We need a radio-controlled sprayer on rubber tracks for small orchards and vineyards on wet or sloping ground. It blows the spray into the trees with a fan, and the operator stays out of the mist. We'd sell about 300 a year through our dealers. They do the servicing, so they need to reach everything with ordinary tools. It has to cost us no more than €6,000 to build, and I don't want to pay for large moulds or press tools.

Growers compare these machines by tank and fan: 400 litres and 590 mm. It should deliver 50 L/min at 25 bar and reach 3.5 m to each side. Some products are suspensions that settle, and copper sprays attack a lot of materials. Keep it within 2.1 m long, 1.2 m wide and 1.2 m high, and under 650 kg empty so it goes on a light trailer. With a full tank it must climb 12 degrees all day and 20 degrees for a short ramp, do 3 km/h on the flat and clear a 70 mm stone. I want two hours' work between stops for fuel or charge. Any traction battery stays at 48 V, which dealers may work on. Use the track they stock: 180 mm wide, 72 mm pitch, 40 links. Nozzles have G1/4 threads. Guards and stops follow ISO 4254-6, and losing the radio must stop everything.

We have welding, painting, machining, sheet and tube work in house. Our usual suppliers cover castings, forgings, plastics, rubber, springs, gears, hydraulics, plating, wire goods and electronics.

---

**1. What hills and turns ask of the tracks**

I allow 560 kg empty, an estimate, plus 400 kg of liquid: 960 kg, or 9.4 kN. With rolling resistance taken as 7.5% of the weight, 12 degrees needs 2.65 kN and 20 degrees 3.9 kN. Ten links of 72 mm pass per sprocket turn, so the pull acts at 115 mm. That makes 152 and 223 N·m a track.

Turning on the spot scrubs 0.78 m of track. At a friction of 0.6 the moment is 0.6 × 9,420 N × 0.78 m / 4 = 1,100 N·m. Over 770 mm track centres, with rolling added, that is about 200 N·m a track.

**2. One engine for air and water, electric tracks**

The pump's 60 L/min at 3 MPa is 3.0 kW of liquid power, some 3.5 kW at its shaft. The fan takes an estimated 3.4 kW. An 8.1 kW petrol engine covers both but has only 1.2 kW left, while the 12 degree climb at 2.6 km/h takes 1.9 kW at the tracks. So the tracks get their own supply.

An all-battery machine loses on mass. Two hours at 6.9 kW is 14 kWh, or 23 more lead-acid blocks of 14.5 kg, about 330 kg. Instead, four 52 Ah blocks give 48 V, and a 2.5 kW petrol generator charges them. Lead-acid suits the price.

**3. Where 400 litres fit**

Between the side frames there is 604 mm of width and about 300 mm under the bed. A tank there would be over 2.1 m long. It therefore sits on top at the front, with the fan at the rear to balance it. Generator and batteries fill the low space between the tracks.

- The tank is 1.9 mm stainless 304, cut, rolled and TIG-welded. Moulded polyethylene would also stand the chemicals, but it needs a large mould, and 7 mm walls would take some 17 L out of the same outline.
- Four cleats inside the base stop the tank sliding, and four straps hold it down.
- The front bed cross tube (30 × 3 mm) takes about 1.8 kN a side, 100 mm outside its post: 73 MPa, or 145 MPa on a 2 g bump, against 235 MPa yield. Fatigue at its welds isn't worked out yet.

**4. Drives that pull and hold**

Each track has a 1,200 W brushless motor with a 50:1 reducer: 3.82 N·m × 50 × 0.9 = 172 N·m rated, up to 2.6 km/h. Peak is 430 N·m, and field weakening reaches 3.8 km/h. Spring-applied brakes are there to hold the machine when power is off; 20 degrees asks 3.7 N·m of each, and their torque must still be specified.

At peak the sprocket loads its shaft with about 5.8 kN. The reducer and an outboard 40 mm flange bearing share this. The shaft's 32 mm end sees 67 MPa of torsion, before bending and the key seat's notch, which must still be added.

**5. Running gear that takes the tight run**

With the sprocket in front, driving forward tightens the upper run, so the idler carries the pull twice. With 1 kN of preload in each run, that is 9.5 kN at motor peak. The idler's axle bends to 182 MPa at its 20 mm bearing seats, so it is C45 (yield about 305 MPa).

- The idler's fork slides in a square guide, pushed by an M16 screw, with 25 mm of travel each way. A grease cylinder would add seals to look after.
- Five wheels a side sit rigidly on axles that drop into open slots. Springs would cost more, and 3 km/h doesn't call for them.
- Wheels and idlers have sealed bearings behind shaft seals, because they run in mud.

**6. A fan slower than its engine**

Directly on the crankshaft at 3,600 r/min, the fan would take 3.4 × 1.5³ = 11.5 kW. Two V-belts at 100:150 bring it down to 2,400 r/min. Air enters at the rear through a guard with 7.5 mm gaps and leaves at both sides and the top through a 97 mm slot. An arm can reach the blades through this slot, so a second wire guard must go between impeller and nozzles; it will cost some air.

The blades are glass-filled nylon in an aluminium hub, with 7 mm between tips and duct. Their small mould is the one plastics tool I accept. The shaft's two bearings are mounted 127 mm apart, on the back plate and on a folded bridge. Four radial ribs tie the bridge to the housing.

**7. Liquid that keeps moving**

Ten nozzles at 5.5 L/min give 55 L/min at 25 bar. The pump's surplus returns through a perforated tube along the tank floor and stirs the tank. With the small 3.5 L/min tips, 25 L/min is left for this. With the large tips it is only 5 L/min, so suspensions need the small ones.

**8. Cables, hoses and stopping**

Motor controllers bolt to the back of the steel apron, which takes their heat and keeps motor cables short. The spray unit's harness runs in conduit on the left rail and ends in one plug. The petrol hose is tied to the bed before it crosses the track.

Either stop button, or loss of radio, drops the contactor, sets the brakes, shuts the spray valves and stops both engines.

**9. Making 300 a year**

- *Plates and folded sheet:* laser-cut S235, DC01 and, for the tank, 304. Flat blanks and simple folds need no tools of their own.
- *Frames:* sawn square tube, jig-welded and coated. Cross members, stanchions, the cover post and the base's cross tubes get vent holes.
- *Wheel halves:* pressed, since 6,000 a year carry a small set of press tools. Hub seats are bored after welding.
- *Sprockets and idlers:* sand-cast ductile iron with draft, then turned.
- *Shafts, axles, pulleys:* turned.
- *Bought:* engine, generator, pump, gear motors, tracks, bearings, valves, nozzles, tank lid and electrical units.

**10. Assembly and service**

1. Weld and coat the chassis; fit drives, idlers and wheels.
2. Lay on the tracks with the idlers drawn in, then tension and lock them.
3. Fit batteries, controllers and control box.
4. Build the spray unit separately: housing, fan, pump, engine, belts and guards. Lower it on and bolt its four lugs.
5. Set down and strap the tank; add valve, hoses and side fuel tank.
6. Slide the generator in from the rear.

For service the generator slides out under the fan, and the batteries follow with the tank in place. Engine and pump slide in slots to tension their belts.

**11. Check against the brief**

| Target | Verdict |
|---|---|
| 400 L | Missed in use: about 397 L to the tank's top; sump and neck bring it to 400 L brimful, with no air space. Its walls must rise by 25 mm: 0.85 m² × 25 mm = 21 L |
| 590 mm fan | Met as a duct size: 590 mm outside, 586 inside; the impeller is 572 mm. The buyer must say which counts; if it's the impeller, its diameter and the duct's must grow by 18 mm |
| 50 L/min at 25 bar | Met by ratings with large tips: 55 L/min, if hoses and valves lose under 5 bar (to be worked out); missed with suspensions: 35 L/min |
| 3.5 m to each side | To be tested with the second wire guard in; air flow is estimated at 13,000 m³/h without it |
| 2.1 × 1.2 × 1.2 m | Met: 1,886 mm over the aerial, 1,044 over fuel cap and shaft end, 1,083 high |
| Under 650 kg | Estimated 560 kg; to be weighed |
| 12 degrees all day | Met by motor rating up to 2.6 km/h: 152 of 172 N·m; heat and charging to be tested, once the drives' losses are worked out: the motor shafts alone take 2.1 of the generator's 2.5 kW |
| 20 degrees briefly | Torque met: 223 of 430 N·m; grip, brakes and tipping to be tested |
| 3 km/h | Met: 3.8 km/h |
| 70 mm stone | Met: 82 mm under the battery bolts |
| Two hours | To be tested: about 7 L at 2.9 L/h gives 2.4 h for the main engine; the generator's 4 L allow it 2 L/h, to be measured |
| 48 V, stocked track, G1/4 | Met: 4 × 12 V; 180 × 72 × 40; nozzles G1/4 |
| Settling and copper sprays | Stainless tank; brass pump head, valves, fittings and nozzles and the aluminium fan hub to be tested; stirring too, weak with large tips |
| ISO 4254-6, radio loss | Missed at the open air outlet, and the operator's 15 L clean-water tank isn't in the model yet; the rest provided for, to be assessed and tested |
| Dealer service | Layout allows it; times to be tested |
| €6,000 | Still to be costed before release; served by lead-acid blocks, bought units and few tools |

Weak spots that stay open: turns on the spot exceed the rated torque, so they must stay short, and the control board must limit them. The fan housing may nod at about 30 Hz, which the fan passes on its way to 40 Hz; it must be stiffened, or the throttle kept from staying near 2,700 r/min.

Not accepted: the side fuel tank stands outside the tracks and can be knocked, and its petrol could burn. A tube guard must stand outside it; 156 mm of width is free.

The model that follows has none of these changes yet. Before release:

1. Draw both guards and the clean-water tank.
2. Redraw the tank.
3. Ask the buyer whether 35 L/min will do for suspensions. If not, equal stirring at 55 L/min takes an 80 L/min pump and a stronger engine: at 3 MPa, pump and fan would need all of the present 8.1 kW.

design.py (build123d, millimetres) builds the pieces and their assembly, and ends with product, the parts list, where each made piece names the folder of its shop programs. Its other words: bodies: what moves as one, the first standing still; joins: how the copies of a body hold; joints: a tree, each at 0 in the pose drawn; couples: gears, screws, belts and cables; cables: drawn only; order: each copy with the way it comes from, and how far; show: about six seconds of the product at work; carries: the load of its use; yearly: how many are made in a year; spec: the ratings, loads, sizes and flows of such a product; drives: what moves each axis; tools: tool points with their payload. Part 1 of 6:

FILE: design.py
"""Radio-controlled orchard air-blast sprayer on rubber tracks: 400 L tank, 590 mm fan, petrol engine and 48 V track drives.

+x is forward (the tank end), +y the left side, z = 0 the ground; x = 0 lies under the middle road wheel.
"""

from functools import cache
from math import acos, asin, atan2, ceil, cos, degrees, dist, hypot, pi, radians, sin, sqrt, tan

from build123d import *


# ---------------------------------------------------------------- stock
THIN, SKIN, SHEET, PLATE, HEAVY, STOUT, SLAB = 1.52, 1.9, 3.04, 4.76, 6.35, 9.53, 12.7
TUBE_WALL, TUBE_CORNER = 2, 3
CLEAR = {3: 3.4, 4: 4.5, 5: 5.5, 6: 6.6, 8: 9, 10: 11, 12: 13.5, 16: 16.5}  # clearance holes
TAPPING_D, TAPPING_PILOT = 4.2, 3.2
LEAD_IN = 1  # chamfer on shaft ends and bores
# Cut edges that a hand meets are broken before coating: by a chamfer pass or in the tumbler where the piece has that step, else by hand with a flap brush.
EDGE_BREAK = 0.4
SHAFT_PLAY, SEAT_PRESS = 0.02, 0.02  # shafts under their bores (g6), bearing seats under their rings (N7)
SPROCKET_PLAY = 0.06  # this shaft slides through sprocket and bearing, and set screws lock both
HEX = {4: (7, 2.8, 3.2), 6: (10, 4, 5.2), 8: (13, 5.3, 6.8), 10: (16, 6.4, 8.4), 12: (18, 7.5, 10.8), 16: (24, 10, 14.8)}  # across flats, head, nut
WASHER = {8: (8.4, 16, 1.6), 10: (10.5, 20, 2), 16: (17, 30, 3)}  # ISO 7089
LOCK_WASHER = {4: (4.1, 7.6, 0.9), 6: (6.1, 11.8, 1.6), 8: (8.1, 14.8, 2), 12: (12.2, 18, 2.5)}  # DIN 127 and DIN 7980, pressed flat
SEALING_WASHER, PIPE_SEAL, TAP_SEAL = (8.4, 24, 2), (27, 35, 2.5), (12.7, 19, 1.5)  # steel rings with a bonded rubber lip
PAN = {3: (5.6, 2.4), 4: (8, 3.1), 4.2: (8, 3.1), 6: (12, 4.6)}  # head diameter and height
KEYS = {20: (6, 6, 3.5, 32), 25: (8, 7, 4, 28), 32: (10, 8, 5, 56), 40: (12, 8, 5, 56)}  # DIN 6885 by shaft: width, height, seat depth, length
KEY_TOP_PLAY = 0.3
WHEEL_BEARING = (20, 28.6, 47, 14)  # 6204-2RS: bore, inner ring, outside, width
WHEEL_SEAL, SEAL_ROOM = (28, 47, 7), 8  # DIN 3760 AS, outboard of each wheel bearing: shaft, outside, width
SEAT_DEPTH = WHEEL_BEARING[3] + SEAL_ROOM
ROLLER_BEARING = (12, 18.4, 32, 10)  # 6201-2RS
DRIVE_BEARING = dict(bore=40, ring=53, width=49.2, back=8, spigot=100, deep=10, circle=120, hole=14, flange=145, thick=9, boss=92, high=26, grub=8, grub_in=8)  # UCFC 208
FAN_BEARING = dict(bore=25, ring=34, width=34.1, back=4.3, spigot=70, deep=6, circle=90, hole=12, flange=115, thick=7, boss=62, high=21, grub=6, grub_in=5)  # UCFC 205
SPIGOT_PLAY = 0.4
PIPE_D, PIPE_PITCH = 26.44, 1.814  # G3/4

# ---------------------------------------------------------------- running gear; "out" is measured outward from a track's middle
SIDES = RIGHT, LEFT = -1, 1
TRACK_Y, TRACK_WIDTH, TRACK_LINKS = 385, 180, 40
TRACK_DENT = 0.5  # the wheels press so far into the rubber
TRACK_BAND, TRACK_CORD, LUG_HEIGHT, LUG_ROOT, LUG_TAPER = 17, 7, 18, 6, 5
LUG_OUTLINE = ((-18, 12), (25, 12), (25, 38), (0, 84), (-21, 84), (-3, 40), (-18, 29))  # along, across
LUG_CROWN = (48, 7)  # the tread falls away from here, by so much at its edge
SIPE, SIPE_PITCH, SIPES = 1.5, 10, 3
HORN_OUT, HORN_BASE, HORN_TIP, HORN_HEIGHT = 21, (26, 16), (13, 8), 24
POCKET = (38, 24, 15)  # between the cores: along, across, deep
WHEEL_R, WHEEL_Z, WHEEL_PITCH = 75, 110, 195
WHEEL_XS = [k * WHEEL_PITCH for k in range(-2, 3)]
DISH_IN, DISH_OUT, DISH_CORNER = 31, 69, 10
HUB_D, HUB_COLLAR_D, HUB_BORE, HUB_HALF, DISH_PLAY = 58, 62, 42, 66, 0.3
AXLE_THREAD, AXLE_MIDDLE_D, AXLE_HALF, AXLE_RUN_OUT, SHOULDER_GAP = 16, 25, 107, 5, 0.5
SLEEVE_D, SLEEVE_BORE, HUB_GAP, FORK_PLAY = WHEEL_SEAL[0], 20.2, 12, 0.2  # the play a side lets a wheel slide in, and its nuts take it up
PLATE_IN = HUB_HALF + HUB_GAP
PLATE_OUT = PLATE_IN + PLATE
END_Z, SPROCKET_R, IDLER_R = 203, 108, 99
SPROCKET_X, IDLER_X = 515, -564
TEETH, TOOTH_HEIGHT, TOOTH_ROOT, TOOTH_TIP = 10, 14, 32, 22
RIM_WIDTH, CAST_DRAFT = 21, 2
SPROCKET_HUB_D, SPROCKET_HUB_HALF, SPROCKET_HOLES = 70, 32, (5, 66, 34)  # holes: count, radius, diameter
SPROCKET_GRUB_OUT, SPROCKET_SPACER = 20, (40.2, 52, 42.5)  # a spacer each side of the hub: bore, outside, length
IDLER_HUB_D, IDLER_HUB_HALF, IDLER_WEB, IDLER_RIM_R, IDLER_HOLES = 68, 37, 13, 86, (6, 61, 34)
IDLER_AXLE_HALF, SLACKEN, TAKE_UP = 111, 25, 25
FORK_IN = IDLER_HUB_HALF + HUB_GAP
FORK_OUT = FORK_IN + HEAVY
FORK_X, FORK_Z, FORK_TIP, FORK_TIP_HALF, FORK_FLAT = -440, (184, 266), 24, 22, 18
FRAME_TOP_Z, FRAME_TOP_X = 212, (-365, 272)
PLATE_BOTTOM_Z, PLATE_TAIL, PLATE_CHIN_X, PLATE_NOSE_R = 83, ((-440, 150), (-432, 83)), 428, 74
SCALLOP_HALF, SCALLOP_APEX_Z, SCALLOP_R = 53, 145, 22
PLATE_WINDOWS, PLATE_WINDOW_D = ((98, 170), (400, 226)), 24
DRAIN_OFFSET, DRAIN_Z, DRAIN_D = 42, 141, 9
DRIVE_BOLT_ANGLE = -15
CHEEK_BOLT = (-293, 175)
CHEEK_OUTLINE = ((-606, 232), (-606, 178), (-412, 86), (-345, 86), (-303, 140), (-270, 150), (-270, 196))
STAY_WIDTH = 40
GUIDE, GUIDE_X, SLIDER, SLIDER_WALL, SLIDER_END_X = 45, (-358, -135), 40, 3, -170
GUIDE_Z = FRAME_TOP_Z + GUIDE / 2
LOCK_XS, LOCK_LENGTH, WELD_NUT, TENSION_LENGTH, TENSION_PITCH = (-335, -245), 30, (19, 10), 130, 2
ROLLER_R, ROLLER_OUT, ROLLER_WIDTH, ROLLER_LIP, ROLLER_LIP_D = 30, 61, 28, 6, 28
TOP_RUN_RISE = asin((SPROCKET_R - IDLER_R) / (SPROCKET_X - IDLER_X))
ROLLER_Z = END_Z + (IDLER_R - ROLLER_R) / cos(TOP_RUN_RISE) - IDLER_X * tan(TOP_RUN_RISE)  # it touches the track's upper run
ROLLER_SEAT_END = ROLLER_OUT + ROLLER_LIP + 2 * ROLLER_BEARING[3]
ROLLER_POST, ROLLER_POST_OUT, ROLLER_POST_TOP = (40, 20), 44, 298
ROLLER_FOOT, ROLLER_FOOT_OUT = (52, 62), 59
ROLLER_PIN_D, ROLLER_PIN_OUT = 17, (31, 104)

# ---------------------------------------------------------------- track drive, measured outward from the inner side plate, but its shaft from the track's middle
GEAR_RATIO, MOTOR_WATTS, MOTOR_RPM, MOTOR_TOP_RPM, GEAR_EFFICIENCY = 50, 1200, 3000, 4400, 0.9
REDUCER_FLANGE, REDUCER_BODY, MOTOR_BODY, BRAKE_BODY = (140, 16), (116, 112), (124, 130), (100, 35)  # diameter, length
OUTPUT_D, OUTPUT_PROUD, OUTPUT_BORE, OUTPUT_DEPTH, REDUCER_SPIGOT = 60, 8, 32, 66, 3
CARRIER_D, CARRIER_Z, ROTOR_D, ROTOR_SHAFT_D = 90, (-100, -62), 68, 16
MOTOR_FRONT = -REDUCER_BODY[1]
MOTOR_BACK = MOTOR_FRONT - MOTOR_BODY[1]
MOTOR_LEAD = (78, MOTOR_FRONT - 70)  # where the cable leaves, forward and along the axis
SHAFT_SHOULDER, SHAFT_END, SHAFT_END_HOLE = OUTPUT_PROUD - PLATE_OUT, 127, (20, 18)
OUTPUT_KEY_OUT = SHAFT_SHOULDER - OUTPUT_DEPTH / 2

# ---------------------------------------------------------------- chassis and bed
MEMBER, MEMBER_Z, MEMBER_XS = 40, 150, (-348, 154, 432)
MEMBER_WALL = 3  # of cross members and posts, whose walls the frame webs bear on
MEMBER_LENGTH = 2 * (TRACK_Y - PLATE_OUT)
POST_Y, GUSSET, BED_CROSS_WALL = 250, 90, 3
BED, BED_Z, BED_HALF, BED_X = 30, 410, 475, (-633, 740)
BED_BOTTOM, BED_TOP, BED_Y, BED_INSIDE = BED_Z - BED / 2, BED_Z + BED / 2, BED_HALF - BED / 2, BED_HALF - BED
RAIL, RAIL_Z, RAIL_X, RAIL_BEND = 20, 548, (-621, BED_X[1]), 60
RAIL_Y = BED_HALF - RAIL / 2
BUSH_D = 14  # welded through the bed's tubes wherever a bolt clamps them, and dressed flush
STANCHION_XS, FUEL_POST_X = (-304, 459), -152
BUMPER_D, BUMPER_Y, BUMPER_X, BUMPER_BEND = 26, BED_Y, (BED_X[1] + SHEET, 892), 100
APRON_X, APRON_BOTTOM, APRON_FLANGE, APRON_GLAND_Z, APRON_BOLT = 647, 296, 30, 318, (19, 382)
BATTERY, BATTERY_PITCH, BATTERY_X, TRAY_Z, TRAY_HALF = (223, 135, 177), 137, sum(MEMBER_XS[1:]) / 2, 88, 250  # 6-EVF-52 blocks
BATTERY_YS = [(k - 1.5) * BATTERY_PITCH for k in range(4)]
BATTERY_TOP = TRAY_Z + SHEET + BATTERY[2]
POLE, POLE_X, POLE_Y, FUSE_BLOCK, BOOT, BOOT_BORE = (16, 12), 85, 35, 22, (22, 20), 15.4
TIE_Y, TIE_EAR, CLAMP_WIDTH, CLAMP_PAD, CLAMP_GAP = 281, 13, 30, 3, 2.5
SHIM, LINING, TIE_SLEEVE = (3, 200, 150), (6, 480, 60), (18, 180)  # soft packing round the blocks: thick, long, high; the sleeves: diameter, length
GENERATOR_X, GENERATOR_BOLTS, SHELF_HALF = -40, (280, 290), 180
SHELF_Z, MEMBER_TOP = MEMBER_Z - MEMBER / 2, MEMBER_Z + MEMBER / 2
GENERATOR_FOOT, MOUNT, MOUNT_STUD, MOUNT_THREAD = 8, 40, 16, 10
GENERATOR_AT = Vector(GENERATOR_X, 0, SHELF_Z + SHEET + MOUNT)  # on its mounts it stands just above the rear cross member, and slides out over it
FUEL_BARB, FUEL_HOSE_D = Vector(-82, -172, 160), 8  # on the generator

# ---------------------------------------------------------------- spray base, tank and fuel tank
BASE, BASE_Y, BASE_X = 30, 370, (-665, 730)
BASE_Z, BASE_TOP = BED_TOP + BASE / 2, BED_TOP + BASE
BASE_CROSS_XS = (BASE_X[0] + BASE / 2, -290, -195, -15, *MEMBER_XS[1:], BASE_X[1] - BASE / 2)
DECK_FRONT, DECK_TOP = BASE_CROSS_XS[1] + BASE / 2, BASE_TOP + PLATE
GUTTER_DRAIN = (260, 16)  # y, diameter
LUG_WIDTH, LUG_FLARE, LUG_RISE, LUG_LENGTH, LUG_BOLT_Y = 40, 12, 24, 48, 412
TANK_HALF, TANK_TOP, TANK_SHOULDER = 450, 917, 185
TANK_REAR, TANK_FRONT, NOSE_X, NOSE_Z = -215, 735, 850, (637, 726)
BAFFLE_X, BAFFLE_HOLES, BAFFLE_NOTCH = 100, (4, 200, 110), 60
FILLER_X, NECK_R, NECK_HEIGHT, NECK_CORNER, FILLER_D, TOP_HOLE_D = 370, 205, 24, 12, 230, 300
LID_RING_D, LID_RING_HEIGHT, LID_D, LID_SCREW_R = 282, 5, 252, 134
RING_GASKET, RING_GASKET_GAP = 2, 1.6
CLEAT, CLEAT_PLAY = (60, 12), 2
STRAP_XS, STRAP_WIDTH, STRAP_Z, STRAP_END = (-112, 638), 26, 484, 16
TANK_BOSS, TANK_BOSS_THREAD, SOCKET = (30, 24), 14, (42, 16)
RETURN = (150, 850)  # y and z on the rear wall
SUMP_X, SUMP_YS, SUMP_WIDTH, SUMP_R, OUTLET_Z, SUMP_MOUTH = 340, (-110, 318), 80, 16, 400, (70, 200)  # a trough under the floor, open to the tank in the middle
SUMP_LAND, OUTLET_BORE = 7, 24
SPARGE, SPARGE_BEND, SPARGE_LEAD, SPARGE_Z = (30, 1.5), 60, 30, 484  # diameter and wall
JET_D, JET_XS = 3.5, range(-20, TANK_FRONT, 140)
COCK_OUT, COCK_D, COCK_TAIL, COCK_ELBOW, COCK_LEVER = 54, 46, 60, 44, 50  # the tank's valve
UNION_AT, UNION_NUT, UNION_HALF = Vector(100, 472, 464), (34, 16), 18
FUEL_X, FUEL_Z, FUEL_DEPTH, FUEL_FILLER_X = (-137, 605), (443, 555), 52, 232
FUEL_FACE = BED_HALF + SHEET
FUEL_MID_Y = -(FUEL_FACE + FUEL_DEPTH / 2)
FUEL_LEG, FUEL_HOOK, FUEL_BOLTS = 34, 18, ((FUEL_POST_X, 448), (588, BED_Z))
FUEL_NECK_D, FUEL_NECK_BORE, FUEL_NECK_HEIGHT, FUEL_NECK_THREAD = 36, 29, 26, 12  # M36 x 2
FUEL_TIE_XS, FUEL_TIE_OUT = (40, -70), (BED + FUEL_HOSE_D) / 2 + 0.5  # the petrol hose is tied under the bed's side, then behind it

# ---------------------------------------------------------------- fan
FAN_Z, DUCT_R, FLANGE_R, DUCT_X = 705, 295, 318, (-957, -768)
HOUSING_R, HOUSING_KNEE_Z, HOUSING_FOOT, SUMP_HALF, SUMP_Z = 378, 524, (240, 428), 145, 390
VANE_TOP_Z = 538
SLOT_DRAIN_D = 16
BACK_X = BASE_X[0] - SHEET
SLOT = BACK_X - DUCT_X[1] - SHEET
SPACER_D, SPACER_R, SPACER_ANGLE = 12, 345, 12
NOZZLE_R, NOZZLE_ANGLES, NOZZLE_D, NOZZLE_OUT, NOZZLE_REACH, TEE_AXIS, TEE_HALF = 338, (32, 52, 72, 92, 112), 13.16, 47, 28, 18, 22  # G1/4
NOZZLE_STEM, NOZZLE_NUT, TEE_THREAD = 14, (5, 19), 9.6  # a nut holds each nozzle, so that its tee screws down on the seal alone
NOZZLE_SEAL, NOZZLE_SEAL_GAP = (6, 11, 2), 1.6
NOZZLE_AIM = 0.7  # the heads are turned up to this share of their angle from the top
GUARD_SCREW_R, GUARD_ANGLE, SPOKES = 309, 17, 6
SPOKE_WIRE, SPOKE_GAP, SPOKE_R = 3, 9.4, (24, GUARD_SCREW_R)
RING_WIRE, RING_PITCH, RING_FIRST_R, RING_HALF_TURNS = 2.5, 10, 45, 51
DISC_D, DISC_HOLE = 80, 11
BRIDGE, BRIDGE_BEND = (124, 150, 127), 5  # across, high, deep
RIB_R, RIB_ROOT, RIB_LAND = 305, 116, 24  # four ribs from the bridge to the ring plate: reach, depth at the bridge, length of the flat end
IMPELLER_X, BLADES, BLADE_ANGLE, BLADE_TIP_R, BLADE_SET = -904, 8, -3, 286, 29
BLADE_STATIONS = ((68, 26, 4.4, 0, 0, 0), (100, 62, 4.4, -2, -5, 1.5), (150, 92, 4, 0, -15, 4), (200, 112, 3.6, 5, -10, 5), (245, 122, 3.2, 9, 9, 6), (292, 116, 2.8, 13, 38, 6))  # radius, chord, thickness, twist, sweep, camber
BLADE_EDGE = 1.6
ROOT_D, ROOT_COLLAR_D, ROOT_FLATS, ROOT_R, ROOT_CORE_D = 19.05, 25, 22, (38, 43, 66, 84), 12
FAN_HUB_R, FAN_HUB_HALF, FAN_HUB_GAP, FAN_HUB_RECESS, FAN_HUB_BOLT_R, FAN_HUB_BORE = 64, 22, 0.2, (37.8, 45, 11.05), 55, 20
FAN_SHAFT_X, FAN_SHAFT_THREAD, END_WASHER = (IMPELLER_X - FAN_HUB_HALF + 1, -611), 18, (8.4, 30, 3)

# ---------------------------------------------------------------- engine, pump and belts
ENGINE = Vector(-390, -130, DECK_TOP + 133)  # on the crankshaft, over the middle of the feet
ENGINE_BOLTS, ENGINE_FOOT, CYLINDER_TILT = (100, 170), (146, 200, 22), 20
ENGINE_SLIDE, PUMP_SLIDE = (-12, 20), 24  # across, to tension the belts and to take them off
CRANK_D, CRANK_END_X, CRANK_SHOULDER_X, CRANK_THREAD = 25, -620, -562, 20
ENGINE_CAP = (-368, -90)
CRANK_NECK_D, PUMP_HUB_D = 35, 44
COVER_HALF, COVER_TOP, COVER_SKIRT, COVER_FRONT, COVER_HOLE, COVER_BOLT = 130, 949, 32, -222, 56, (80, 927)
COVER_POST, COVER_BAR_HALF = (BASE_CROSS_XS[1], 45), 100
COVER_BAR_Z = COVER_TOP - SHEET - SLAB
STARTER_BATTERY, STARTER_AT, STARTER_POLE, STARTER_TIE_Y = (87, 150, 145), (-328, 165), (31, 60), 83  # YTX14
STARTER_TRAY = 24
STARTER_TOP = DECK_TOP + SHEET + STARTER_BATTERY[2]
PUMP = Vector(-470, 145, 600)
PUMP_BOLTS, PUMP_FOOT, PUMP_CRANK_HEIGHT, STOOL = (130, 110), 10, 75, (168, 200)
STOOL_TOP = PUMP.Z - PUMP_CRANK_HEIGHT
BELT_WIDTH, BELT_HEIGHT, BELT_ANGLE, BELT_PITCH_IN, GROOVE_DEPTH = 13, 8, 38, 3, 12  # A section
FAN_BELT_XS, PUMP_BELT_XS, PULLEY_EDGE = (-621, -636), (-572, -587), 10  # a belt passes between the fan's pulley and the pump's
DRIVE_PITCH_D, FAN_PITCH_D, SMALL_PITCH_D, PUMP_PITCH_D = 100, 150, 70, 230
PULLEY_REAR_X, PULLEY_RECESS_D, FAN_PULLEY_HUB = FAN_BELT_XS[1] - PULLEY_EDGE, 34, (56, 14)
PULLEY_RECESS_X, FAN_GRUB_X = CRANK_END_X - 2, PULLEY_REAR_X - FAN_PULLEY_HUB[1] / 2
ENGINE_KEY_X, FAN_KEY_X = -598, -644
STRAINER, STRAINER_BOLTS, STRAINER_THREAD = Vector(-535, 335, 855), 36, 20
BRACKET_Y, BRACKET_TIP, BRACKET_ROOT_Z = 288, 34, (780, 845)
VALVE_X, VALVE_Y, VALVE_SCREWS, VALVE_PORT, FOOT = -645, 250, 44, 28, 5
SOCKET_AT, SOCKET_SCREWS = (-470, 315), 50  # the spray unit's plug
SUCTION_HOSE_D, RETURN_HOSE_D = 26, 20  # outside; hose tails are drawn at these sizes, as they are with the hose on
HOOD_X, HOOD_Y, HOOD_TOP, HOOD_KNEES = (BASE_X[0] + 3, -557), (-205, 277), 795, (630, 660)  # inside the belt guard; y and knees right, then left
HOOD_FOOT, HOOD_FOOT_X, HOOD_SHORT_FOOT, HOOD_NOTCH_Z = 26, -628, 32, 513
HOOD_BOLT_XS, HOOD_BOLT_OUT = ((-612, -574), (-612,)), 16  # right, then left
SHIELD_TOP, SHAFT_ROOM, VALVE_SLOT = 572, 3, (256, 16, 46)  # the slot for the left valve's hose and lead: y, width, height

# ---------------------------------------------------------------- control box, seen from the front: y across, z up
BOX_HALF, BOX_Z, BOX_DEPTH, BOX_BOLT_Y = 352, (392, 592), 66, 330
BOX_MID_Z, BOX_HALF_HIGH, BOX_FLOOR = sum(BOX_Z) / 2, (BOX_Z[1] - BOX_Z[0]) / 2, BED_X[1] + THIN
BOX_LIP, LID_SCREW_OUT, LID_SCREW_PITCH, LID_STOP = 20, 12, 170, (7.1, 5)  # the lid lands on clinched standoffs: diameter, length
GASKET, GASKET_WIDTH = 3, 9  # foam, squeezed by 35%
FRAME_X = BED_X[1] + BOX_DEPTH - SHEET
BOX_LID_X = FRAME_X + LID_STOP[1]
STAY_BOLT, BOX_STAY_WIDTH = (BED_X[1] + 21, 528), 30
GLAND_X, CONDUIT_GLAND_Z, GLAND_HOLE, CONDUIT_HOLE = BED_X[1] + 24, 456, 20.4, 25.4
LEAD_Y, RUN_LEAD_Y, DRIVE_CABLE_Y, LEAD_D, CABLE_D = 60, 95, 200, 8, 14  # battery leads, the generator's run lead and the drives' cables; the generator's cable is in the middle
BOX_UNITS = {  # middle (y, z), size (across, high, deep)
    "Breaker": (((0, 480),), (54, 80, 56)),
    "Display": (((-76, 480),), (36, 56, 56)),
    "Contactor": (((-150, 545),), (50, 60, 52)),
    "Supply fuse": (((50, 562),), (36, 22, 30)),
    "Converter": (((100, 495),), (56, 60, 30)),
    "Drive terminal": (((-DRIVE_CABLE_Y, 436), (DRIVE_CABLE_Y, 436)), (44, 32, 36)),
    "Receiver": (((-270, 560),), (56, 26, 16))}
CONTROLLER, CONTROLLER_AT, CONTROLLER_BOSS = (140, 100, 42), (DRIVE_CABLE_Y, 352), (22, 14)  # outside the box, on the back of the apron, which takes their heat
UNIT_EAR, UNIT_EAR_THICK = 14, 4
BOARD, BOARD_AT, BOARD_HOLES, BOARD_THICK, STANDOFF = (120, 100), (225, 525), (110, 90), 1.6, 8
PLUG_ROW, TERMINAL_ROW, TERMINAL_PITCH, TERMINAL_EDGE = 42, -43, 12, -54  # on the board, from its middle
BOARD_OUTPUTS = ("contactor", "right brake", "left brake", "generator", "right valve", "left valve", "ignition", "starter")
BOARD_PLUGS = {
    "supply": (TERMINAL_EDGE, 22), "stop": (TERMINAL_EDGE, -14), "rear stop": (TERMINAL_EDGE, -27),
    **{name: (15 * k - 35, PLUG_ROW) for k, name in enumerate(("right motor", "left motor", "receiver", "start", "servo"))},
    **{name: ((k - 3.5) * TERMINAL_PITCH, TERMINAL_ROW) for k, name in enumerate(BOARD_OUTPUTS)}}
BUTTON_D, CLINCH_HOLE = 22, 6.4
START_AT, STOP_AT, AERIAL_AT, WINDOW_AT = (-165, 480), (115, 480), (-342, 480), (-34, 480)  # between the bumpers
WINDOW, WINDOW_RIM, WINDOW_FLANGE, WINDOW_HIGH, WINDOW_GASKET, WINDOW_GAP = (136, 56), 20, 3, 16, 2, 1.6  # over breaker and display
REAR_STOP_AT = (-560, 70)  # on the engine cover, within reach from both sides
TIE_XS, CONDUIT_D = (690, 430, 175, 10, -215), 18
CONDUIT_Z = RAIL_Z + (RAIL + CONDUIT_D) / 2 + 0.5


# ================================================================ outlines that several pieces share

def outline(points, radii=0):
    """A face through the points, with one corner radius or one for each point."""
    radii = [radii] * len(points) if isinstance(radii, (int, float)) else radii
    with BuildSketch(mode=Mode.PRIVATE) as sketch:
        with BuildLine():
            Polyline(*points, close=True)
        make_face()
        for point, radius in zip(points, radii):
            if radius:
                fillet(sketch.vertices().sort_by_distance((*point, 0))[0], radius)
    return sketch.sketch


def half_section(points, radii=0):
    """The outline of a round piece, as (radius, z), ready to revolve about Z."""
    return Plane.XZ * outline(points, radii)


def both_ends(points):
    """Completes (radius, z) or (y, z) points given for one half by their mirror in the second coordinate."""
    return [*points, *((a, -b) for a, b in reversed(points))]


def folded(points, thick, radius):
    """The section of a bent sheet: one face runs through the points, and the metal lies to their left."""
    ways = [(Vector(b) - Vector(a)).normalized() for a, b in zip(points, points[1:])]
    far, near_radii, far_radii = [], [], []
    for point, before, after in zip(points, [ways[0], *ways], [*ways, ways[-1]]):
        mitre = (before + after) / (1 + before.dot(after))
        far.append((point[0] - mitre.Y * thick, point[1] + mitre.X * thick))
        turn = round(before.cross(after).Z, 6)
        near_radii.append(turn and radius + thick * (turn > 0))
        far_radii.append(turn and radius + thick * (turn < 0))
    return outline([*points, *reversed(far)], [*near_radii, *reversed(far_radii)])


def tube_section(width, height, wall=TUBE_WALL):
    with BuildSketch(mode=Mode.PRIVATE) as sketch:
        RectangleRounded(width, height, wall + TUBE_CORNER - TUBE_WALL)
        RectangleRounded(width - 2 * wall, height - 2 * wall, TUBE_CORNER - TUBE_WALL, mode=Mode.SUBTRACT)
    return sketch.sketch


def polar(radius, angle, centre=(0, 0)):
    return centre[0] + radius * cos(radians(angle)), centre[1] + radius * sin(radians(angle))


def tangent_point(point, centre, radius, side):
    toward = degrees(atan2(point[1] - centre[1], point[0] - centre[0]))
    return polar(radius, toward + side * degrees(acos(radius / dist(point, centre))), centre)


def wrap(wheels, grow=0):
    """The closed line round wheels (x, y, radius) that are listed anticlockwise."""
    pairs = list(zip(wheels, [*wheels[1:], wheels[0]]))
    normals = [degrees(atan2(b[1] - a[1], b[0] - a[0]) - acos((a[2] - b[2]) / dist(a[:2], b[:2]))) for a, b in pairs]
    edges = []
    for (a, b), leave, then in zip(pairs, normals, [*normals[1:], normals[0]]):
        edges.append(Edge.make_line(polar(a[2] + grow, leave, a), polar(b[2] + grow, leave, b)))
        edges.append(Edge.make_three_point_arc(*(polar(b[2] + grow, leave + share * ((then - leave) % 360), b) for share in (0, 0.5, 1))))
    return Wire(edges)


def keyway(bore):
    """The slot for a parallel key in a hub, toward +X."""
    width, height, seat, _ = KEYS[bore]
    top = bore / 2 - seat + height + KEY_TOP_PLAY
    return outline([(0, -width / 2), (top, -width / 2), (top, width / 2), (0, width / 2)])


def key_seat(shaft, z):
    """The outline of a key's seat on its floor, on the +X side of a shaft along Z."""
    width, _, seat, length = KEYS[shaft]
    with BuildSketch(Plane((shaft / 2 - seat, 0, z), x_dir=(0, 0, 1), z_dir=(1, 0, 0)), mode=Mode.PRIVATE) as sketch:
        SlotOverall(length, width)
    return sketch.sketch


def block(xs, ys, zs, radius=0, mode=Mode.ADD):
    """Adds a box between two limits on each axis, with all edges rounded."""
    box = Solid.make_box(xs[1] - xs[0], ys[1] - ys[0], zs[1] - zs[0], Plane((xs[0], ys[0], zs[0])))
    add(box.fillet(radius, box.edges()) if radius else box, mode=mode)


def rod(start, end, diameter, mode=Mode.ADD, sides=0):
    """Adds a cylinder between two points, or a prism of so many sides and that size across its flats."""
    way = Vector(end) - Vector(start)
    plane = Plane(start, z_dir=way)
    if sides:
        corners = [polar(diameter / 2 / cos(pi / sides), 360 * k / sides) for k in range(sides)]
        add(Solid.extrude(plane * Face(Wire.make_polygon(corners)), way), mode=mode)
    else:
        add(Solid.make_cylinder(diameter / 2, way.length, plane), mode=mode)


# ================================================================ side frames and running gear

def drive_bolt_points():
    return [polar(DRIVE_BEARING["circle"] / 2, DRIVE_BOLT_ANGLE + 90 * k, (SPROCKET_X, END_Z)) for k in range(4)]


def make_side_plate():
    sprocket, kink, chin = (SPROCKET_X, END_Z), (FRAME_TOP_X[1], FRAME_TOP_Z), (PLATE_CHIN_X, PLATE_BOTTOM_Z)
    scallops = [point for x in WHEEL_XS[:-1] for point in (
        (x + WHEEL_PITCH / 2 - SCALLOP_HALF, PLATE_BOTTOM_Z), (x + WHEEL_PITCH / 2, SCALLOP_APEX_Z), (x + WHEEL_PITCH / 2 + SCALLOP_HALF, PLATE_BOTTOM_Z))]
    points = [(FRAME_TOP_X[0], FRAME_TOP_Z), *PLATE_TAIL, *scallops, chin,
              tangent_point(chin, sprocket, PLATE_NOSE_R, 1), tangent_point(kink, sprocket, PLATE_NOSE_R, -1), kink]
    with BuildPart() as plate:
        with BuildSketch():
            add(outline(points, [SCALLOP_R if z == SCALLOP_APEX_Z else 10 * (z == PLATE_BOTTOM_Z) for _, z in points]))
            with Locations(sprocket):
                Circle(PLATE_NOSE_R)
                Circle((DRIVE_BEARING["spigot"] + SPIGOT_PLAY) / 2, mode=Mode.SUBTRACT)
            with Locations(*((x, WHEEL_Z) for x in WHEEL_XS)):  # the axles drop in from below
                SlotCenterPoint((0, -WHEEL_R / 2), (0, 0), CLEAR[AXLE_THREAD], mode=Mode.SUBTRACT)
            with Locations(*drive_bolt_points(), CHEEK_BOLT):  # UCFC 208 pattern: the spigot takes the track's pull, so the thin webs carry nothing
                Circle(CLEAR[12] / 2, mode=Mode.SUBTRACT)
            with Locations(*PLATE_WINDOWS):
                Circle(PLATE_WINDOW_D / 2, mode=Mode.SUBTRACT)
            with Locations(*((x + DRAIN_OFFSET, DRAIN_Z) for x in WHEEL_XS)):
                Circle(DRAIN_D / 2, mode=Mode.SUBTRACT)
        extrude(amount=PLATE / 2, both=True)
    return plate.part


def make_frame_top():
    with BuildPart() as top:
        with BuildSketch():
            Rectangle(FRAME_TOP_X[1] - FRAME_TOP_X[0], 2 * PLATE_IN, align=(Align.MIN, Align.CENTER))
        extrude(amount=PLATE)
    return top.part


def make_cheek():
    with BuildPart() as cheek:
        with BuildSketch():
            add(outline(CHEEK_OUTLINE, 6))
            SlotCenterPoint((IDLER_X - SLACKEN, END_Z), (IDLER_X + SLACKEN, END_Z), CLEAR[AXLE_THREAD], mode=Mode.SUBTRACT)
            SlotCenterPoint((WHEEL_XS[0], WHEEL_Z - WHEEL_R / 2), (WHEEL_XS[0], WHEEL_Z), CLEAR[AXLE_THREAD], mode=Mode.SUBTRACT)
            with Locations(CHEEK_BOLT, (WHEEL_XS[0] + DRAIN_OFFSET, DRAIN_Z)):
                Circle(CLEAR[12] / 2, mode=Mode.SUBTRACT)
        extrude(amount=PLATE / 2, both=True)
    return cheek.part


def make_stay():
    foot, slot_middle, slot_end = Vector(WHEEL_XS[0], WHEEL_Z), Vector(IDLER_X + (SLACKEN - TAKE_UP) / 2, END_Z), Vector(IDLER_X + SLACKEN, END_Z)
    with BuildPart() as stay:
        with BuildSketch():
            SlotCenterPoint((foot + slot_end) / 2, foot, STAY_WIDTH)
            SlotCenterPoint(slot_middle, slot_end, STAY_WIDTH)
            SlotCenterPoint(slot_middle, slot_end, CLEAR[AXLE_THREAD], mode=Mode.SUBTRACT)
            with Locations(foot):
                Circle(CLEAR[AXLE_THREAD] / 2, mode=Mode.SUBTRACT)
        extrude(amount=PLATE / 2, both=True)
    return stay.part


def square_tube(width, length, holes=(), height=None, wall=TUBE_WALL):
    """A tube from z = 0 along Z. Holes: (z, axis "X" or "Y", diameter, walls); one wall is that on the positive side."""
    with BuildPart() as tube:
        extrude(tube_section(width, height or width, wall), length, dir=(0, 0, 1))
        for z, axis, diameter, walls in holes:
            with BuildSketch(Plane((0, 0, z), z_dir=(1, 0, 0) if axis == "X" else (0, 1, 0))):
                Circle(diameter / 2)
            extrude(amount=width, both=walls == 2, mode=Mode.SUBTRACT)
    return tube.part


TUBES = {
    "guide": dict(width=GUIDE, length=GUIDE_X[1] - GUIDE_X[0], holes=[(x - GUIDE_X[0], "X", 13, 1) for x in LOCK_XS]),
    "slider": dict(width=SLIDER, length=SLIDER_END_X - FORK_X, wall=SLIDER_WALL),
    "roller_post": dict(width=ROLLER_POST[0], height=ROLLER_POST[1], length=ROLLER_POST_TOP - FRAME_TOP_Z - PLATE, holes=[(ROLLER_Z - FRAME_TOP_Z - PLATE, "Y", ROLLER_PIN_D, 2)]),
    "cross_member": dict(width=MEMBER, length=MEMBER_LENGTH, holes=[(MEMBER_LENGTH / 2, "X", 6, 1)], wall=MEMBER_WALL),
    "post": dict(width=MEMBER, length=BED_BOTTOM - MEMBER_Z - MEMBER / 2, wall=MEMBER_WALL),
    "bed_side": dict(width=BED, length=BED_X[1] - BED_X[0], holes=[(x - BED_X[0], "X", BUSH_D, 2) for x in (*STRAP_XS, FUEL_BOLTS[1][0])]),
    "bed_cross": dict(width=BED, length=2 * BED_INSIDE, holes=[(BED_INSIDE + side * LUG_BOLT_Y, "X", BUSH_D, 2) for side in SIDES], wall=BED_CROSS_WALL),
    "bed_front": dict(width=BED, length=2 * BED_INSIDE, holes=[(BED_INSIDE + side * BOX_BOLT_Y, "X", BUSH_D, 2) for side in SIDES]),
    "stanchion": dict(width=RAIL, length=RAIL_Z - RAIL / 2 - BED_TOP, holes=[(RAIL / 2, "X", 4, 1)]),
    "cover_post": dict(width=BASE, length=COVER_BAR_Z - DECK_TOP, holes=[(BASE, "X", 4, 1)]),
    "base_side": dict(width=BASE, length=BASE_X[1] - BASE_X[0]),
    "base_cross": dict(width=BASE, length=2 * BASE_Y - BASE, holes=[(BASE_Y - BASE / 2, "X", 6, 1)])}  # the small holes vent closed tubes


def make_guide():
    return square_tube(**TUBES["guide"])


def make_slider():
    return square_tube(**TUBES["slider"])


def make_roller_post():
    return square_tube(**TUBES["roller_post"])


def make_roller_foot():
    with BuildPart() as foot:
        with BuildSketch():
            RectangleRounded(*ROLLER_FOOT, 2)
        extrude(amount=PLATE)
    return foot.part


def make_guide_end():
    with BuildPart() as end:
        with BuildSketch():
            RectangleRounded(GUIDE, GUIDE, TUBE_CORNER)
            Circle(AXLE_THREAD / 2, mode=Mode.SUBTRACT)  # M16 for the tension screw
        extrude(amount=SLAB)
    return end.part


def make_slider_plug():
    with BuildPart() as plug:  # the tension screw bears on it
        with BuildSketch():
            RectangleRounded(SLIDER - 2 * SLIDER_WALL - 0.2, SLIDER - 2 * SLIDER_WALL - 0.2, 2)
        extrude(amount=HEAVY)
    return plug.part


def make_fork_arm():
    """Origin on the idler's axis, X forward and Y up."""
    web, low, high = FORK_X - STOUT - IDLER_X, FORK_Z[0] - END_Z, FORK_Z[1] - END_Z
    with BuildPart() as arm:
        with BuildSketch():
            add(outline([(-FORK_TIP, low), (web, low), (web, high), (web - FORK_FLAT, high), (-FORK_TIP, FORK_TIP_HALF)], [3, 0, 0, 10, 3]))
            SlotCenterPoint((-FORK_TIP, 0), (0, 0), SLEEVE_BORE, mode=Mode.SUBTRACT)
        extrude(amount=HEAVY / 2, both=True)
    return arm.part


def make_fork_back():
    with BuildPart() as back:
        with BuildSketch():
            RectangleRounded(2 * FORK_OUT, FORK_Z[1] - FORK_Z[0], 1)
        extrude(amount=-STOUT)
    return back.part


def make_wheel_half():
    """A dish, open toward +Z."""
    with BuildPart() as dish:
        revolve(Plane.XZ * folded([((HUB_D + DISH_PLAY) / 2, 0), (WHEEL_R, 0), (WHEEL_R, DISH_OUT - DISH_IN)], PLATE, DISH_CORNER), Axis.Z)
    return dish.part


def bearing_seat(half):
    """The inside of a wheel's hub from its middle bore to the end face, with a seat for a 6204 and its seal."""
    seat, floor = (WHEEL_BEARING[2] - SEAT_PRESS) / 2, half - SEAT_DEPTH
    return [(HUB_BORE / 2, floor), (seat, floor), (seat, half - LEAD_IN), (seat + LEAD_IN, half)]


def make_wheel_hub():
    outside = [(HUB_D / 2 - LEAD_IN, HUB_HALF), (HUB_D / 2, HUB_HALF - LEAD_IN), (HUB_D / 2, DISH_IN), (HUB_COLLAR_D / 2, DISH_IN)]
    with BuildPart() as hub:
        revolve(half_section(both_ends([*bearing_seat(HUB_HALF), *outside])), Axis.Z)
    return hub.part


def axle(hub_half, clamped_half, half):
    """A fixed axle: its middle spaces the bearings, and a nut on each end clamps them."""
    middle, seat, end = hub_half - SEAT_DEPTH, (WHEEL_BEARING[0] - SHAFT_PLAY) / 2, AXLE_THREAD / 2
    shoulder = clamped_half - SHOULDER_GAP
    points = [(0, half), (end - 1.5, half), (end, half - 1.5), (end, shoulder), (seat - LEAD_IN, shoulder), (seat, shoulder - LEAD_IN), (seat, middle), (AXLE_MIDDLE_D / 2, middle)]
    with BuildPart() as shaft:
        revolve(half_section(both_ends(points)), Axis.Z)
    return shaft.part


def make_wheel_axle():
    return axle(HUB_HALF, PLATE_IN, AXLE_HALF)


def make_idler_axle():
    return axle(IDLER_HUB_HALF, PLATE_OUT, IDLER_AXLE_HALF)


def sleeve(bore, outside, length):
    with BuildPart() as ring:
        with BuildSketch():
            Circle(outside / 2)
            Circle(bore / 2, mode=Mode.SUBTRACT)
        extrude(amount=length)
        chamfer(ring.faces().sort_by(Axis.Z)[-1].edges(), LEAD_IN)
    return ring.part


def make_sleeve():
    """Clamps a bearing's inner ring, and the seal's lips run on it."""
    return sleeve(SLEEVE_BORE, SLEEVE_D, SEAL_ROOM + HUB_GAP - FORK_PLAY)


def make_long_sleeve():
    return sleeve(SLEEVE_BORE, SLEEVE_D, PLATE_OUT - FORK_OUT)


def make_sprocket_spacer():
    """Two hold the sprocket in line, against the reducer's output and the flange bearing's ring"""
    return sleeve(*SPROCKET_SPACER)


def lightening_holes(count, radius, diameter, half):
    """Cored by the pattern itself: each hole widens from the parting to both faces."""
    wide = diameter / 2 + half * tan(radians(2 * CAST_DRAFT))
    with BuildPart(mode=Mode.PRIVATE) as hole:
        revolve(half_section([(0, -half), (wide, -half), (diameter / 2, 0), (wide, half), (0, half)]), Axis.Z)
    return [Pos(*polar(radius, 360 * (k + 0.5) / count)) * hole.part for k in range(count)]


def make_idler():
    rim, web, lean = RIM_WIDTH / 2, IDLER_WEB / 2, RIM_WIDTH / 2 * tan(radians(CAST_DRAFT))
    hub = IDLER_HUB_D / 2
    outside = [(hub - LEAD_IN, IDLER_HUB_HALF), (hub, IDLER_HUB_HALF - LEAD_IN), (hub, rim + 2), (hub + 3, rim + 2), (hub + 7, web), (IDLER_RIM_R - 4, web), (IDLER_RIM_R, rim), (IDLER_R - lean, rim)]
    half = [*bearing_seat(IDLER_HUB_HALF), *outside]
    with BuildPart() as idler:
        radii = [4 * (z == web) for _, z in half]
        revolve(half_section([*half, (IDLER_R, 0), *both_ends(half)[len(half):]], [*radii, 0, *reversed(radii)]), Axis.Z)
        add(lightening_holes(*IDLER_HOLES, rim), mode=Mode.SUBTRACT)
    return idler.part


def make_sprocket():
    """A tooth, the keyway and the set screw lie toward +X."""
    rim, hub, bore = RIM_WIDTH / 2, SPROCKET_HUB_D / 2, DRIVE_BEARING["bore"] / 2
    lean = rim * tan(radians(CAST_DRAFT))
    half = [(bore, SPROCKET_HUB_HALF - LEAD_IN), (bore + LEAD_IN, SPROCKET_HUB_HALF), (hub - LEAD_IN, SPROCKET_HUB_HALF), (hub, SPROCKET_HUB_HALF - LEAD_IN),
            (hub, rim + 3), (hub + 3, rim + 3), (hub + 3, rim), (SPROCKET_R - lean, rim)]
    radii = [2.5 * (point == (hub + 3, rim)) for point in half]
    tooth = [(SPROCKET_R - TOOTH_HEIGHT, -TOOTH_ROOT + TOOTH_TIP / 2), (SPROCKET_R + TOOTH_HEIGHT, -TOOTH_TIP / 2)]
    with BuildPart() as sprocket:
        revolve(half_section([*half, (SPROCKET_R, 0), *both_ends(half)[len(half):]], [*radii, 0, *reversed(radii)]), Axis.Z)
        with BuildSketch():
            with PolarLocations(0, TEETH):
                add(outline(both_ends(tooth), [0, 4, 4, 0]))
        extrude(amount=rim, both=True, taper=CAST_DRAFT)
        add(lightening_holes(*SPROCKET_HOLES, rim + 1), mode=Mode.SUBTRACT)
        extrude(keyway(DRIVE_BEARING["bore"]), SPROCKET_HUB_HALF, both=True, mode=Mode.SUBTRACT)
        rod((0, 0, SPROCKET_GRUB_OUT), (hub, 0, SPROCKET_GRUB_OUT), 8, Mode.SUBTRACT)
    return sprocket.part


def make_sprocket_shaft():
    """z is measured outward from the track's middle."""
    small, large, inner_end = (OUTPUT_BORE - SHAFT_PLAY) / 2, (DRIVE_BEARING["bore"] - SPROCKET_PLAY) / 2, SHAFT_SHOULDER - OUTPUT_DEPTH + 1
    hole, depth = SHAFT_END_HOLE[0] / 2, SHAFT_END_HOLE[1]
    with BuildPart() as shaft:
        revolve(half_section([(0, inner_end), (small - LEAD_IN, inner_end), (small, inner_end + LEAD_IN), (small, SHAFT_SHOULDER), (large - LEAD_IN, SHAFT_SHOULDER), (large, SHAFT_SHOULDER + LEAD_IN),
                              (large, SHAFT_END - LEAD_IN), (large - LEAD_IN, SHAFT_END), (hole, SHAFT_END), (hole, SHAFT_END - depth), (0, SHAFT_END - depth - hole * tan(radians(31)))]), Axis.Z)
        for diameter, z in ((OUTPUT_BORE, OUTPUT_KEY_OUT), (DRIVE_BEARING["bore"], 0)):
            extrude(key_seat(diameter, z), 10, mode=Mode.SUBTRACT)
    return shaft.part


def make_roller():
    """Its lip faces the post, so that it can't work off its bearings."""
    seat, floor = (ROLLER_BEARING[2] - SEAT_PRESS) / 2, ROLLER_WIDTH - ROLLER_LIP
    with BuildPart() as roller:
        revolve(half_section([(seat + LEAD_IN, 0), (ROLLER_R - 2, 0), (ROLLER_R, 2), (ROLLER_R, ROLLER_WIDTH - 2), (ROLLER_R - 2, ROLLER_WIDTH),
                              (ROLLER_LIP_D / 2, ROLLER_WIDTH), (ROLLER_LIP_D / 2, floor), (seat, floor), (seat, LEAD_IN)]), Axis.Z)
    return roller.part


def make_roller_pin():
    """z is measured outward from the track's middle; the end is threaded M12."""
    (start, end), shank, seat = ROLLER_PIN_OUT, ROLLER_PIN_D / 2 - 0.1, (ROLLER_BEARING[0] - SHAFT_PLAY) / 2
    shoulder = ROLLER_SEAT_END - 2 * ROLLER_BEARING[3]
    with BuildPart() as pin:
        revolve(half_section([(0, start), (shank, start), (shank, shoulder), (seat, shoulder), (seat, end - 1.2), (seat - 1.2, end), (0, end)]), Axis.Z)
    return pin.part


# ================================================================ chassis, bed and rails

def make_cross_member():
    return square_tube(**TUBES["cross_member"])


def make_post():
    return square_tube(**TUBES["post"])


def make_bed_side():
    return square_tube(**TUBES["bed_side"])


def make_bed_cross():
    return square_tube(**TUBES["bed_cross"])


def make_bed_front():
    return square_tube(**TUBES["bed_front"])


def make_stanchion():
    return square_tube(**TUBES["stanchion"])


def make_fuel_post():
    with BuildPart() as post:
        with BuildSketch():
            Rectangle(RAIL, RAIL)
        extrude(amount=RAIL_Z - RAIL / 2 - BED_TOP)
        with Locations(Plane.XZ):
            with Locations((0, FUEL_BOLTS[0][1] - BED_TOP)):
                Hole(CLEAR[8] / 2)
    return post.part


def make_bush():
    with BuildPart() as bush:
        with BuildSketch():
            Circle(BUSH_D / 2)
            Circle(CLEAR[8] / 2, mode=Mode.SUBTRACT)
        extrude(amount=BED / 2, both=True)
    return bush.part


def make_gusset():
    with BuildPart() as gusset:
        extrude(outline([(0, 0), (GUSSET / 3, 0), (GUSSET / 3, 5), (5, GUSSET), (0, GUSSET)]), PLATE / 2, both=True)
    return gusset.part


def make_frame_web():
    with BuildPart() as web:  # takes the track's leverage from the inner side plate into a cross member
        with BuildSketch():
            Rectangle(MEMBER_LENGTH / 2 - POST_Y - MEMBER / 2, FRAME_TOP_Z - MEMBER_Z - MEMBER / 2, align=Align.MIN)
        extrude(amount=PLATE / 2, both=True)
    return web.part


def make_tube_cap():
    with BuildPart() as cap:
        with BuildSketch():
            RectangleRounded(BED, BED, TUBE_CORNER)
        extrude(amount=SHEET)
    return cap.part


def make_box_stay():
    """Holds the control box from the upper bumper; y and height as on the machine"""
    top = RAIL_Z + SHEET / 2
    with BuildPart() as stay:
        extrude(Plane.YZ * folded([(BUMPER_Y - BUMPER_D / 2, top), (BOX_HALF, top), (BOX_HALF, STAY_BOLT[1] - STRAP_END)], SHEET, SHEET), BOX_STAY_WIDTH / 2, both=True)
        with Locations(Plane.XZ):
            with Locations((0, STAY_BOLT[1])):
                Hole(CLEAR[8] / 2, 2 * BED_HALF)
    return stay.part


def make_rail():
    """Stands on the bed at the origin, and runs forward."""
    high = RAIL_Z - BED_TOP
    with BuildPart() as rail:
        with BuildLine(Plane.XZ) as path:
            FilletPolyline((0, 0), (0, high), (RAIL_X[1] - RAIL_X[0], high), radius=RAIL_BEND)
        sweep(tube_section(RAIL, RAIL), path.line)
    return rail.part


def make_bumper():
    reach = BUMPER_X[1] - BUMPER_X[0]
    with BuildPart() as bumper:
        with BuildLine() as path:
            FilletPolyline((0, -BUMPER_Y), (reach, -BUMPER_Y), (reach, BUMPER_Y), (0, BUMPER_Y), radius=BUMPER_BEND)
        with BuildSketch(Plane((0, -BUMPER_Y, 0), z_dir=(1, 0, 0))):
            Circle(BUMPER_D / 2)
            Circle(BUMPER_D / 2 - TUBE_WALL, mode=Mode.SUBTRACT)
        sweep(path=path.line)
    return bumper.part


def controller_screw_points():
    return [(side * CONTROLLER_AT[0] + k * (CONTROLLER[0] + UNIT_EAR) / 2, CONTROLLER_AT[1]) for side in SIDES for k in (-1, 1)]

def make_apron():
    with BuildPart() as apron:
        extrude(folded([(APRON_FLANGE, BED_INSIDE), (0, BED_INSIDE), (0, -BED_INSIDE), (APRON_FLANGE, -BED_INSIDE)], SHEET, SHEET), BED_TOP - APRON_BOTTOM, dir=(0, 0, 1))
        glands, bosses = [(y, APRON_GLAND_Z) for y in (-LEAD_Y, 0, LEAD_Y, RUN_LEAD_Y)], [(side * DRIVE_CABLE_Y, APRON_GLAND_Z) for side in SIDES]
        for points, diameter in ((glands, GLAND_HOLE), (bosses, CONTROLLER_BOSS[0] + 2), (controller_screw_points(), CLEAR[4])):
            with Locations(Plane.YZ.shift_origin((0, 0, -APRON_BOTTOM))):
                with Locations(*points):
                    Hole(diameter / 2, 2 * SHEET)
        with Locations(Plane.XZ):  # a bolt in each flange, for a track skirt
            with Locations((APRON_BOLT[0], APRON_BOLT[1] - APRON_BOTTOM)):
                Hole(CLEAR[6] / 2)
    return apron.part


def make_battery_tray():
    half, high = (MEMBER_XS[2] - MEMBER_XS[1] - MEMBER) / 2, MEMBER_TOP - TRAY_Z
    with BuildPart() as tray:
        extrude(Plane.XZ * folded([(-half, high), (-half, 0), (half, 0), (half, high)], SHEET, SHEET), TRAY_HALF, both=True)
        with BuildSketch():
            RectangleRounded(3 * TIE_EAR, 2 * (TIE_Y + TIE_EAR), 5)
        extrude(amount=SHEET)
        with Locations((0, TIE_Y), (0, -TIE_Y)):
            Hole(CLEAR[8] / 2)
    return tray.part


def clamp_bar(tie_y):
    with BuildPart() as clamp:
        with BuildSketch():
            RectangleRounded(CLAMP_WIDTH, 2 * (tie_y + TIE_EAR), 5)
            with Locations((0, tie_y), (0, -tie_y)):
                Circle(CLEAR[8] / 2, mode=Mode.SUBTRACT)
        extrude(amount=HEAVY)
    return clamp.part


def make_battery_clamp():
    return clamp_bar(TIE_Y)


def make_starter_clamp():
    return clamp_bar(STARTER_TIE_Y)


def make_starter_tray():
    half = STARTER_BATTERY[0] / 2 + SHEET + 2
    with BuildPart() as tray:
        extrude(Plane.XZ * folded([(-half, STARTER_TRAY), (-half, 0), (half, 0), (half, STARTER_TRAY)], SHEET, SHEET), STARTER_BATTERY[1] / 2 - 5, both=True)
    return tray.part


def make_generator_shelf():
    """Origin under the generator's middle."""
    rear, front = MEMBER_XS[0] + MEMBER / 2 - GENERATOR_X, MEMBER_XS[1] - MEMBER / 2 - GENERATOR_X
    with BuildPart() as shelf:
        extrude(Plane.YZ.offset(rear) * folded([(-SHELF_HALF, BED), (-SHELF_HALF, 0), (SHELF_HALF, 0), (SHELF_HALF, BED)], SHEET, SHEET), front - rear, dir=(1, 0, 0))
        with GridLocations(*GENERATOR_BOLTS, 2, 2):
            Hole(CLEAR[8] / 2)
    return shelf.part


# ================================================================ side fuel tank

def make_fuel_back():
    """The tank's back wall with its two hangers; x and height as on the machine."""
    with BuildPart() as back:
        with BuildSketch():
            with Locations((FUEL_X[0], FUEL_Z[0])):
                Rectangle(FUEL_X[1] - FUEL_X[0], FUEL_Z[1] - FUEL_Z[0], align=Align.MIN)
            with Locations(*((x, BED_BOTTOM) for x, _ in FUEL_BOLTS)):
                Rectangle(FUEL_LEG, RAIL_Z + RAIL / 2 - BED_BOTTOM, align=(Align.CENTER, Align.MIN))
            with Locations(*FUEL_BOLTS):
                Circle(CLEAR[8] / 2, mode=Mode.SUBTRACT)
        extrude(amount=SHEET)
    return back.part


def make_fuel_hook():
    """Lies on a hanger's top edge and reaches behind the rail"""
    reach = SHEET + RAIL + 0.5
    with BuildPart() as hook:
        extrude(Plane.YZ * folded([(0, 0), (reach, 0), (reach, -FUEL_HOOK)], SKIN, SKIN), FUEL_LEG / 2, both=True)
    return hook.part


def make_fuel_shell():
    """A channel along x, open toward +Y; origin at its lower rear inner corner."""
    high = FUEL_Z[1] - FUEL_Z[0]
    with BuildPart() as shell:
        extrude(Plane.YZ * folded([(0, high), (-FUEL_DEPTH, high), (-FUEL_DEPTH, 0), (0, 0)], THIN, THIN), FUEL_X[1] - FUEL_X[0], dir=(1, 0, 0))
        for z, diameter in ((high, FUEL_NECK_BORE), (0, 13)):
            with Locations((FUEL_FILLER_X - FUEL_X[0], -FUEL_DEPTH / 2, z)):
                Cylinder(diameter / 2, 4 * THIN, mode=Mode.SUBTRACT)
    return shell.part


def make_fuel_end():
    high, deep = FUEL_Z[1] - FUEL_Z[0] - THIN, THIN - FUEL_DEPTH
    with BuildPart() as end:
        extrude(outline([(0, THIN), (0, high), (deep, high), (deep, THIN)], [0, 0, THIN, THIN]), THIN, dir=(0, 0, 1))
    return end.part


def make_fuel_neck():
    outer, inner = FUEL_NECK_D / 2, FUEL_NECK_BORE / 2
    with BuildPart() as neck:
        revolve(half_section([(inner, 0), (outer, 0), (outer, FUEL_NECK_HEIGHT - 1.5), (outer - 1.5, FUEL_NECK_HEIGHT), (inner, FUEL_NECK_HEIGHT)]), Axis.Z)
    return neck.part


# ================================================================ spray base

def make_base_side():
    return square_tube(**TUBES["base_side"])


def make_base_cross():
    return square_tube(**TUBES["base_cross"])


def make_base_lug():
    """A flared channel along y, origin at its bolt."""
    half = LUG_WIDTH / 2
    with BuildPart() as lug:
        extrude(Plane.XZ.offset(LUG_BOLT_Y - BASE_Y - BASE / 2) * folded([(-half - LUG_FLARE, LUG_RISE), (-half, 0), (half, 0), (half + LUG_FLARE, LUG_RISE)], SHEET, SHEET), LUG_LENGTH, dir=(0, 1, 0))
        Hole(CLEAR[8] / 2)
    return lug.part


def deck_screw_points():
    return [*((VALVE_X, side * VALVE_Y + k * VALVE_SCREWS / 2) for side in SIDES for k in (-1, 1)), *((SOCKET_AT[0], SOCKET_AT[1] + k * SOCKET_SCREWS / 2) for k in (-1, 1))]


def hood_bolt_points():
    return [(x, y + side * HOOD_BOLT_OUT) for side, y, xs in zip(SIDES, HOOD_Y, HOOD_BOLT_XS) for x in xs]


def make_deck():
    """x and y as on the machine."""
    with BuildPart() as deck:
        with BuildSketch():
            with Locations((BASE_X[0], 0)):
                Rectangle(DECK_FRONT - BASE_X[0], 2 * (BASE_Y + BASE / 2 - PLATE), align=(Align.MIN, Align.CENTER))
            with Locations((ENGINE.X, ENGINE.Y + sum(ENGINE_SLIDE) / 2)):
                with GridLocations(*ENGINE_BOLTS, 2, 2):  # the engine slides across to tension the fan belts
                    SlotCenterToCenter(ENGINE_SLIDE[1] - ENGINE_SLIDE[0], CLEAR[10], rotation=90, mode=Mode.SUBTRACT)
            with Locations(STARTER_AT):
                with GridLocations(0, 2 * STARTER_TIE_Y, 1, 2):
                    Circle(CLEAR[8] / 2, mode=Mode.SUBTRACT)
            with Locations(*deck_screw_points()):
                Circle(4 / 2, mode=Mode.SUBTRACT)  # M4
            with Locations(*hood_bolt_points()):
                Circle(6 / 2, mode=Mode.SUBTRACT)  # M6
        extrude(amount=PLATE)
    return deck.part


def make_gutter():
    """Closes the base between deck and tank, so that spilt petrol runs off well to the sides of the generator's muffler"""
    with BuildPart() as gutter:
        with BuildSketch():
            Rectangle(BASE_CROSS_XS[2] - BASE_CROSS_XS[1] - BASE, 2 * BASE_Y - BASE)
            with GridLocations(0, 2 * GUTTER_DRAIN[0], 1, 2):
                Circle(GUTTER_DRAIN[1] / 2, mode=Mode.SUBTRACT)
        extrude(amount=SKIN)
    return gutter.part


def hood_line():
    """The inside of the belt guard, from its right knee over the top to its left knee."""
    (right, left), (right_knee, left_knee) = HOOD_Y, HOOD_KNEES
    return [(right, right_knee), (right + HOOD_TOP - right_knee, HOOD_TOP), (left - HOOD_TOP + left_knee, HOOD_TOP), (left, left_knee)]


def make_belt_hood():
    """Closes the belt drive's sides and top; x, y and height as on the machine"""
    right, left = HOOD_Y
    line = [(right - HOOD_FOOT, DECK_TOP), (right, DECK_TOP), *hood_line(), (left, DECK_TOP), (left + HOOD_FOOT, DECK_TOP)]
    with BuildPart() as hood:
        extrude(Plane.YZ.offset(HOOD_X[0]) * folded(line, THIN, THIN), HOOD_X[1] - HOOD_X[0], dir=(1, 0, 0))
        block((HOOD_X[0], HOOD_FOOT_X), (-BED_HALF, BED_HALF), (DECK_TOP, HOOD_NOTCH_Z), mode=Mode.SUBTRACT)  # room for the valves
        block((HOOD_FOOT_X + HOOD_SHORT_FOOT, HOOD_X[1]), (left, BED_HALF), (DECK_TOP, DECK_TOP + 4 * THIN), mode=Mode.SUBTRACT)  # the left foot lifts past the pump's head
        with Locations(*((x, y, DECK_TOP + THIN) for x, y in hood_bolt_points())):
            Hole(CLEAR[6] / 2, 2 * THIN)
    return hood.part


def make_hood_front():
    """Its two notches drop over the shafts wherever engine and pump are set; y and height as on the machine"""
    right, left = HOOD_Y
    with BuildPart() as front:
        with BuildSketch():
            add(outline([(right, SHIELD_TOP + 1), *hood_line(), (left, SHIELD_TOP + 1)], [0, *[THIN] * 4, 0]))
            for centre, diameter, (low, high) in ((ENGINE, CRANK_NECK_D, ENGINE_SLIDE), (PUMP, PUMP_HUB_D, (-PUMP_SLIDE / 2, PUMP_SLIDE / 2))):
                half = diameter / 2 + SHAFT_ROOM
                with Locations((centre.Y + (low + high) / 2, centre.Z + half)):
                    RectangleRounded(high - low + 2 * half, 4 * half, half, align=(Align.CENTER, Align.MAX), mode=Mode.SUBTRACT)
        extrude(amount=-THIN)
    return front.part
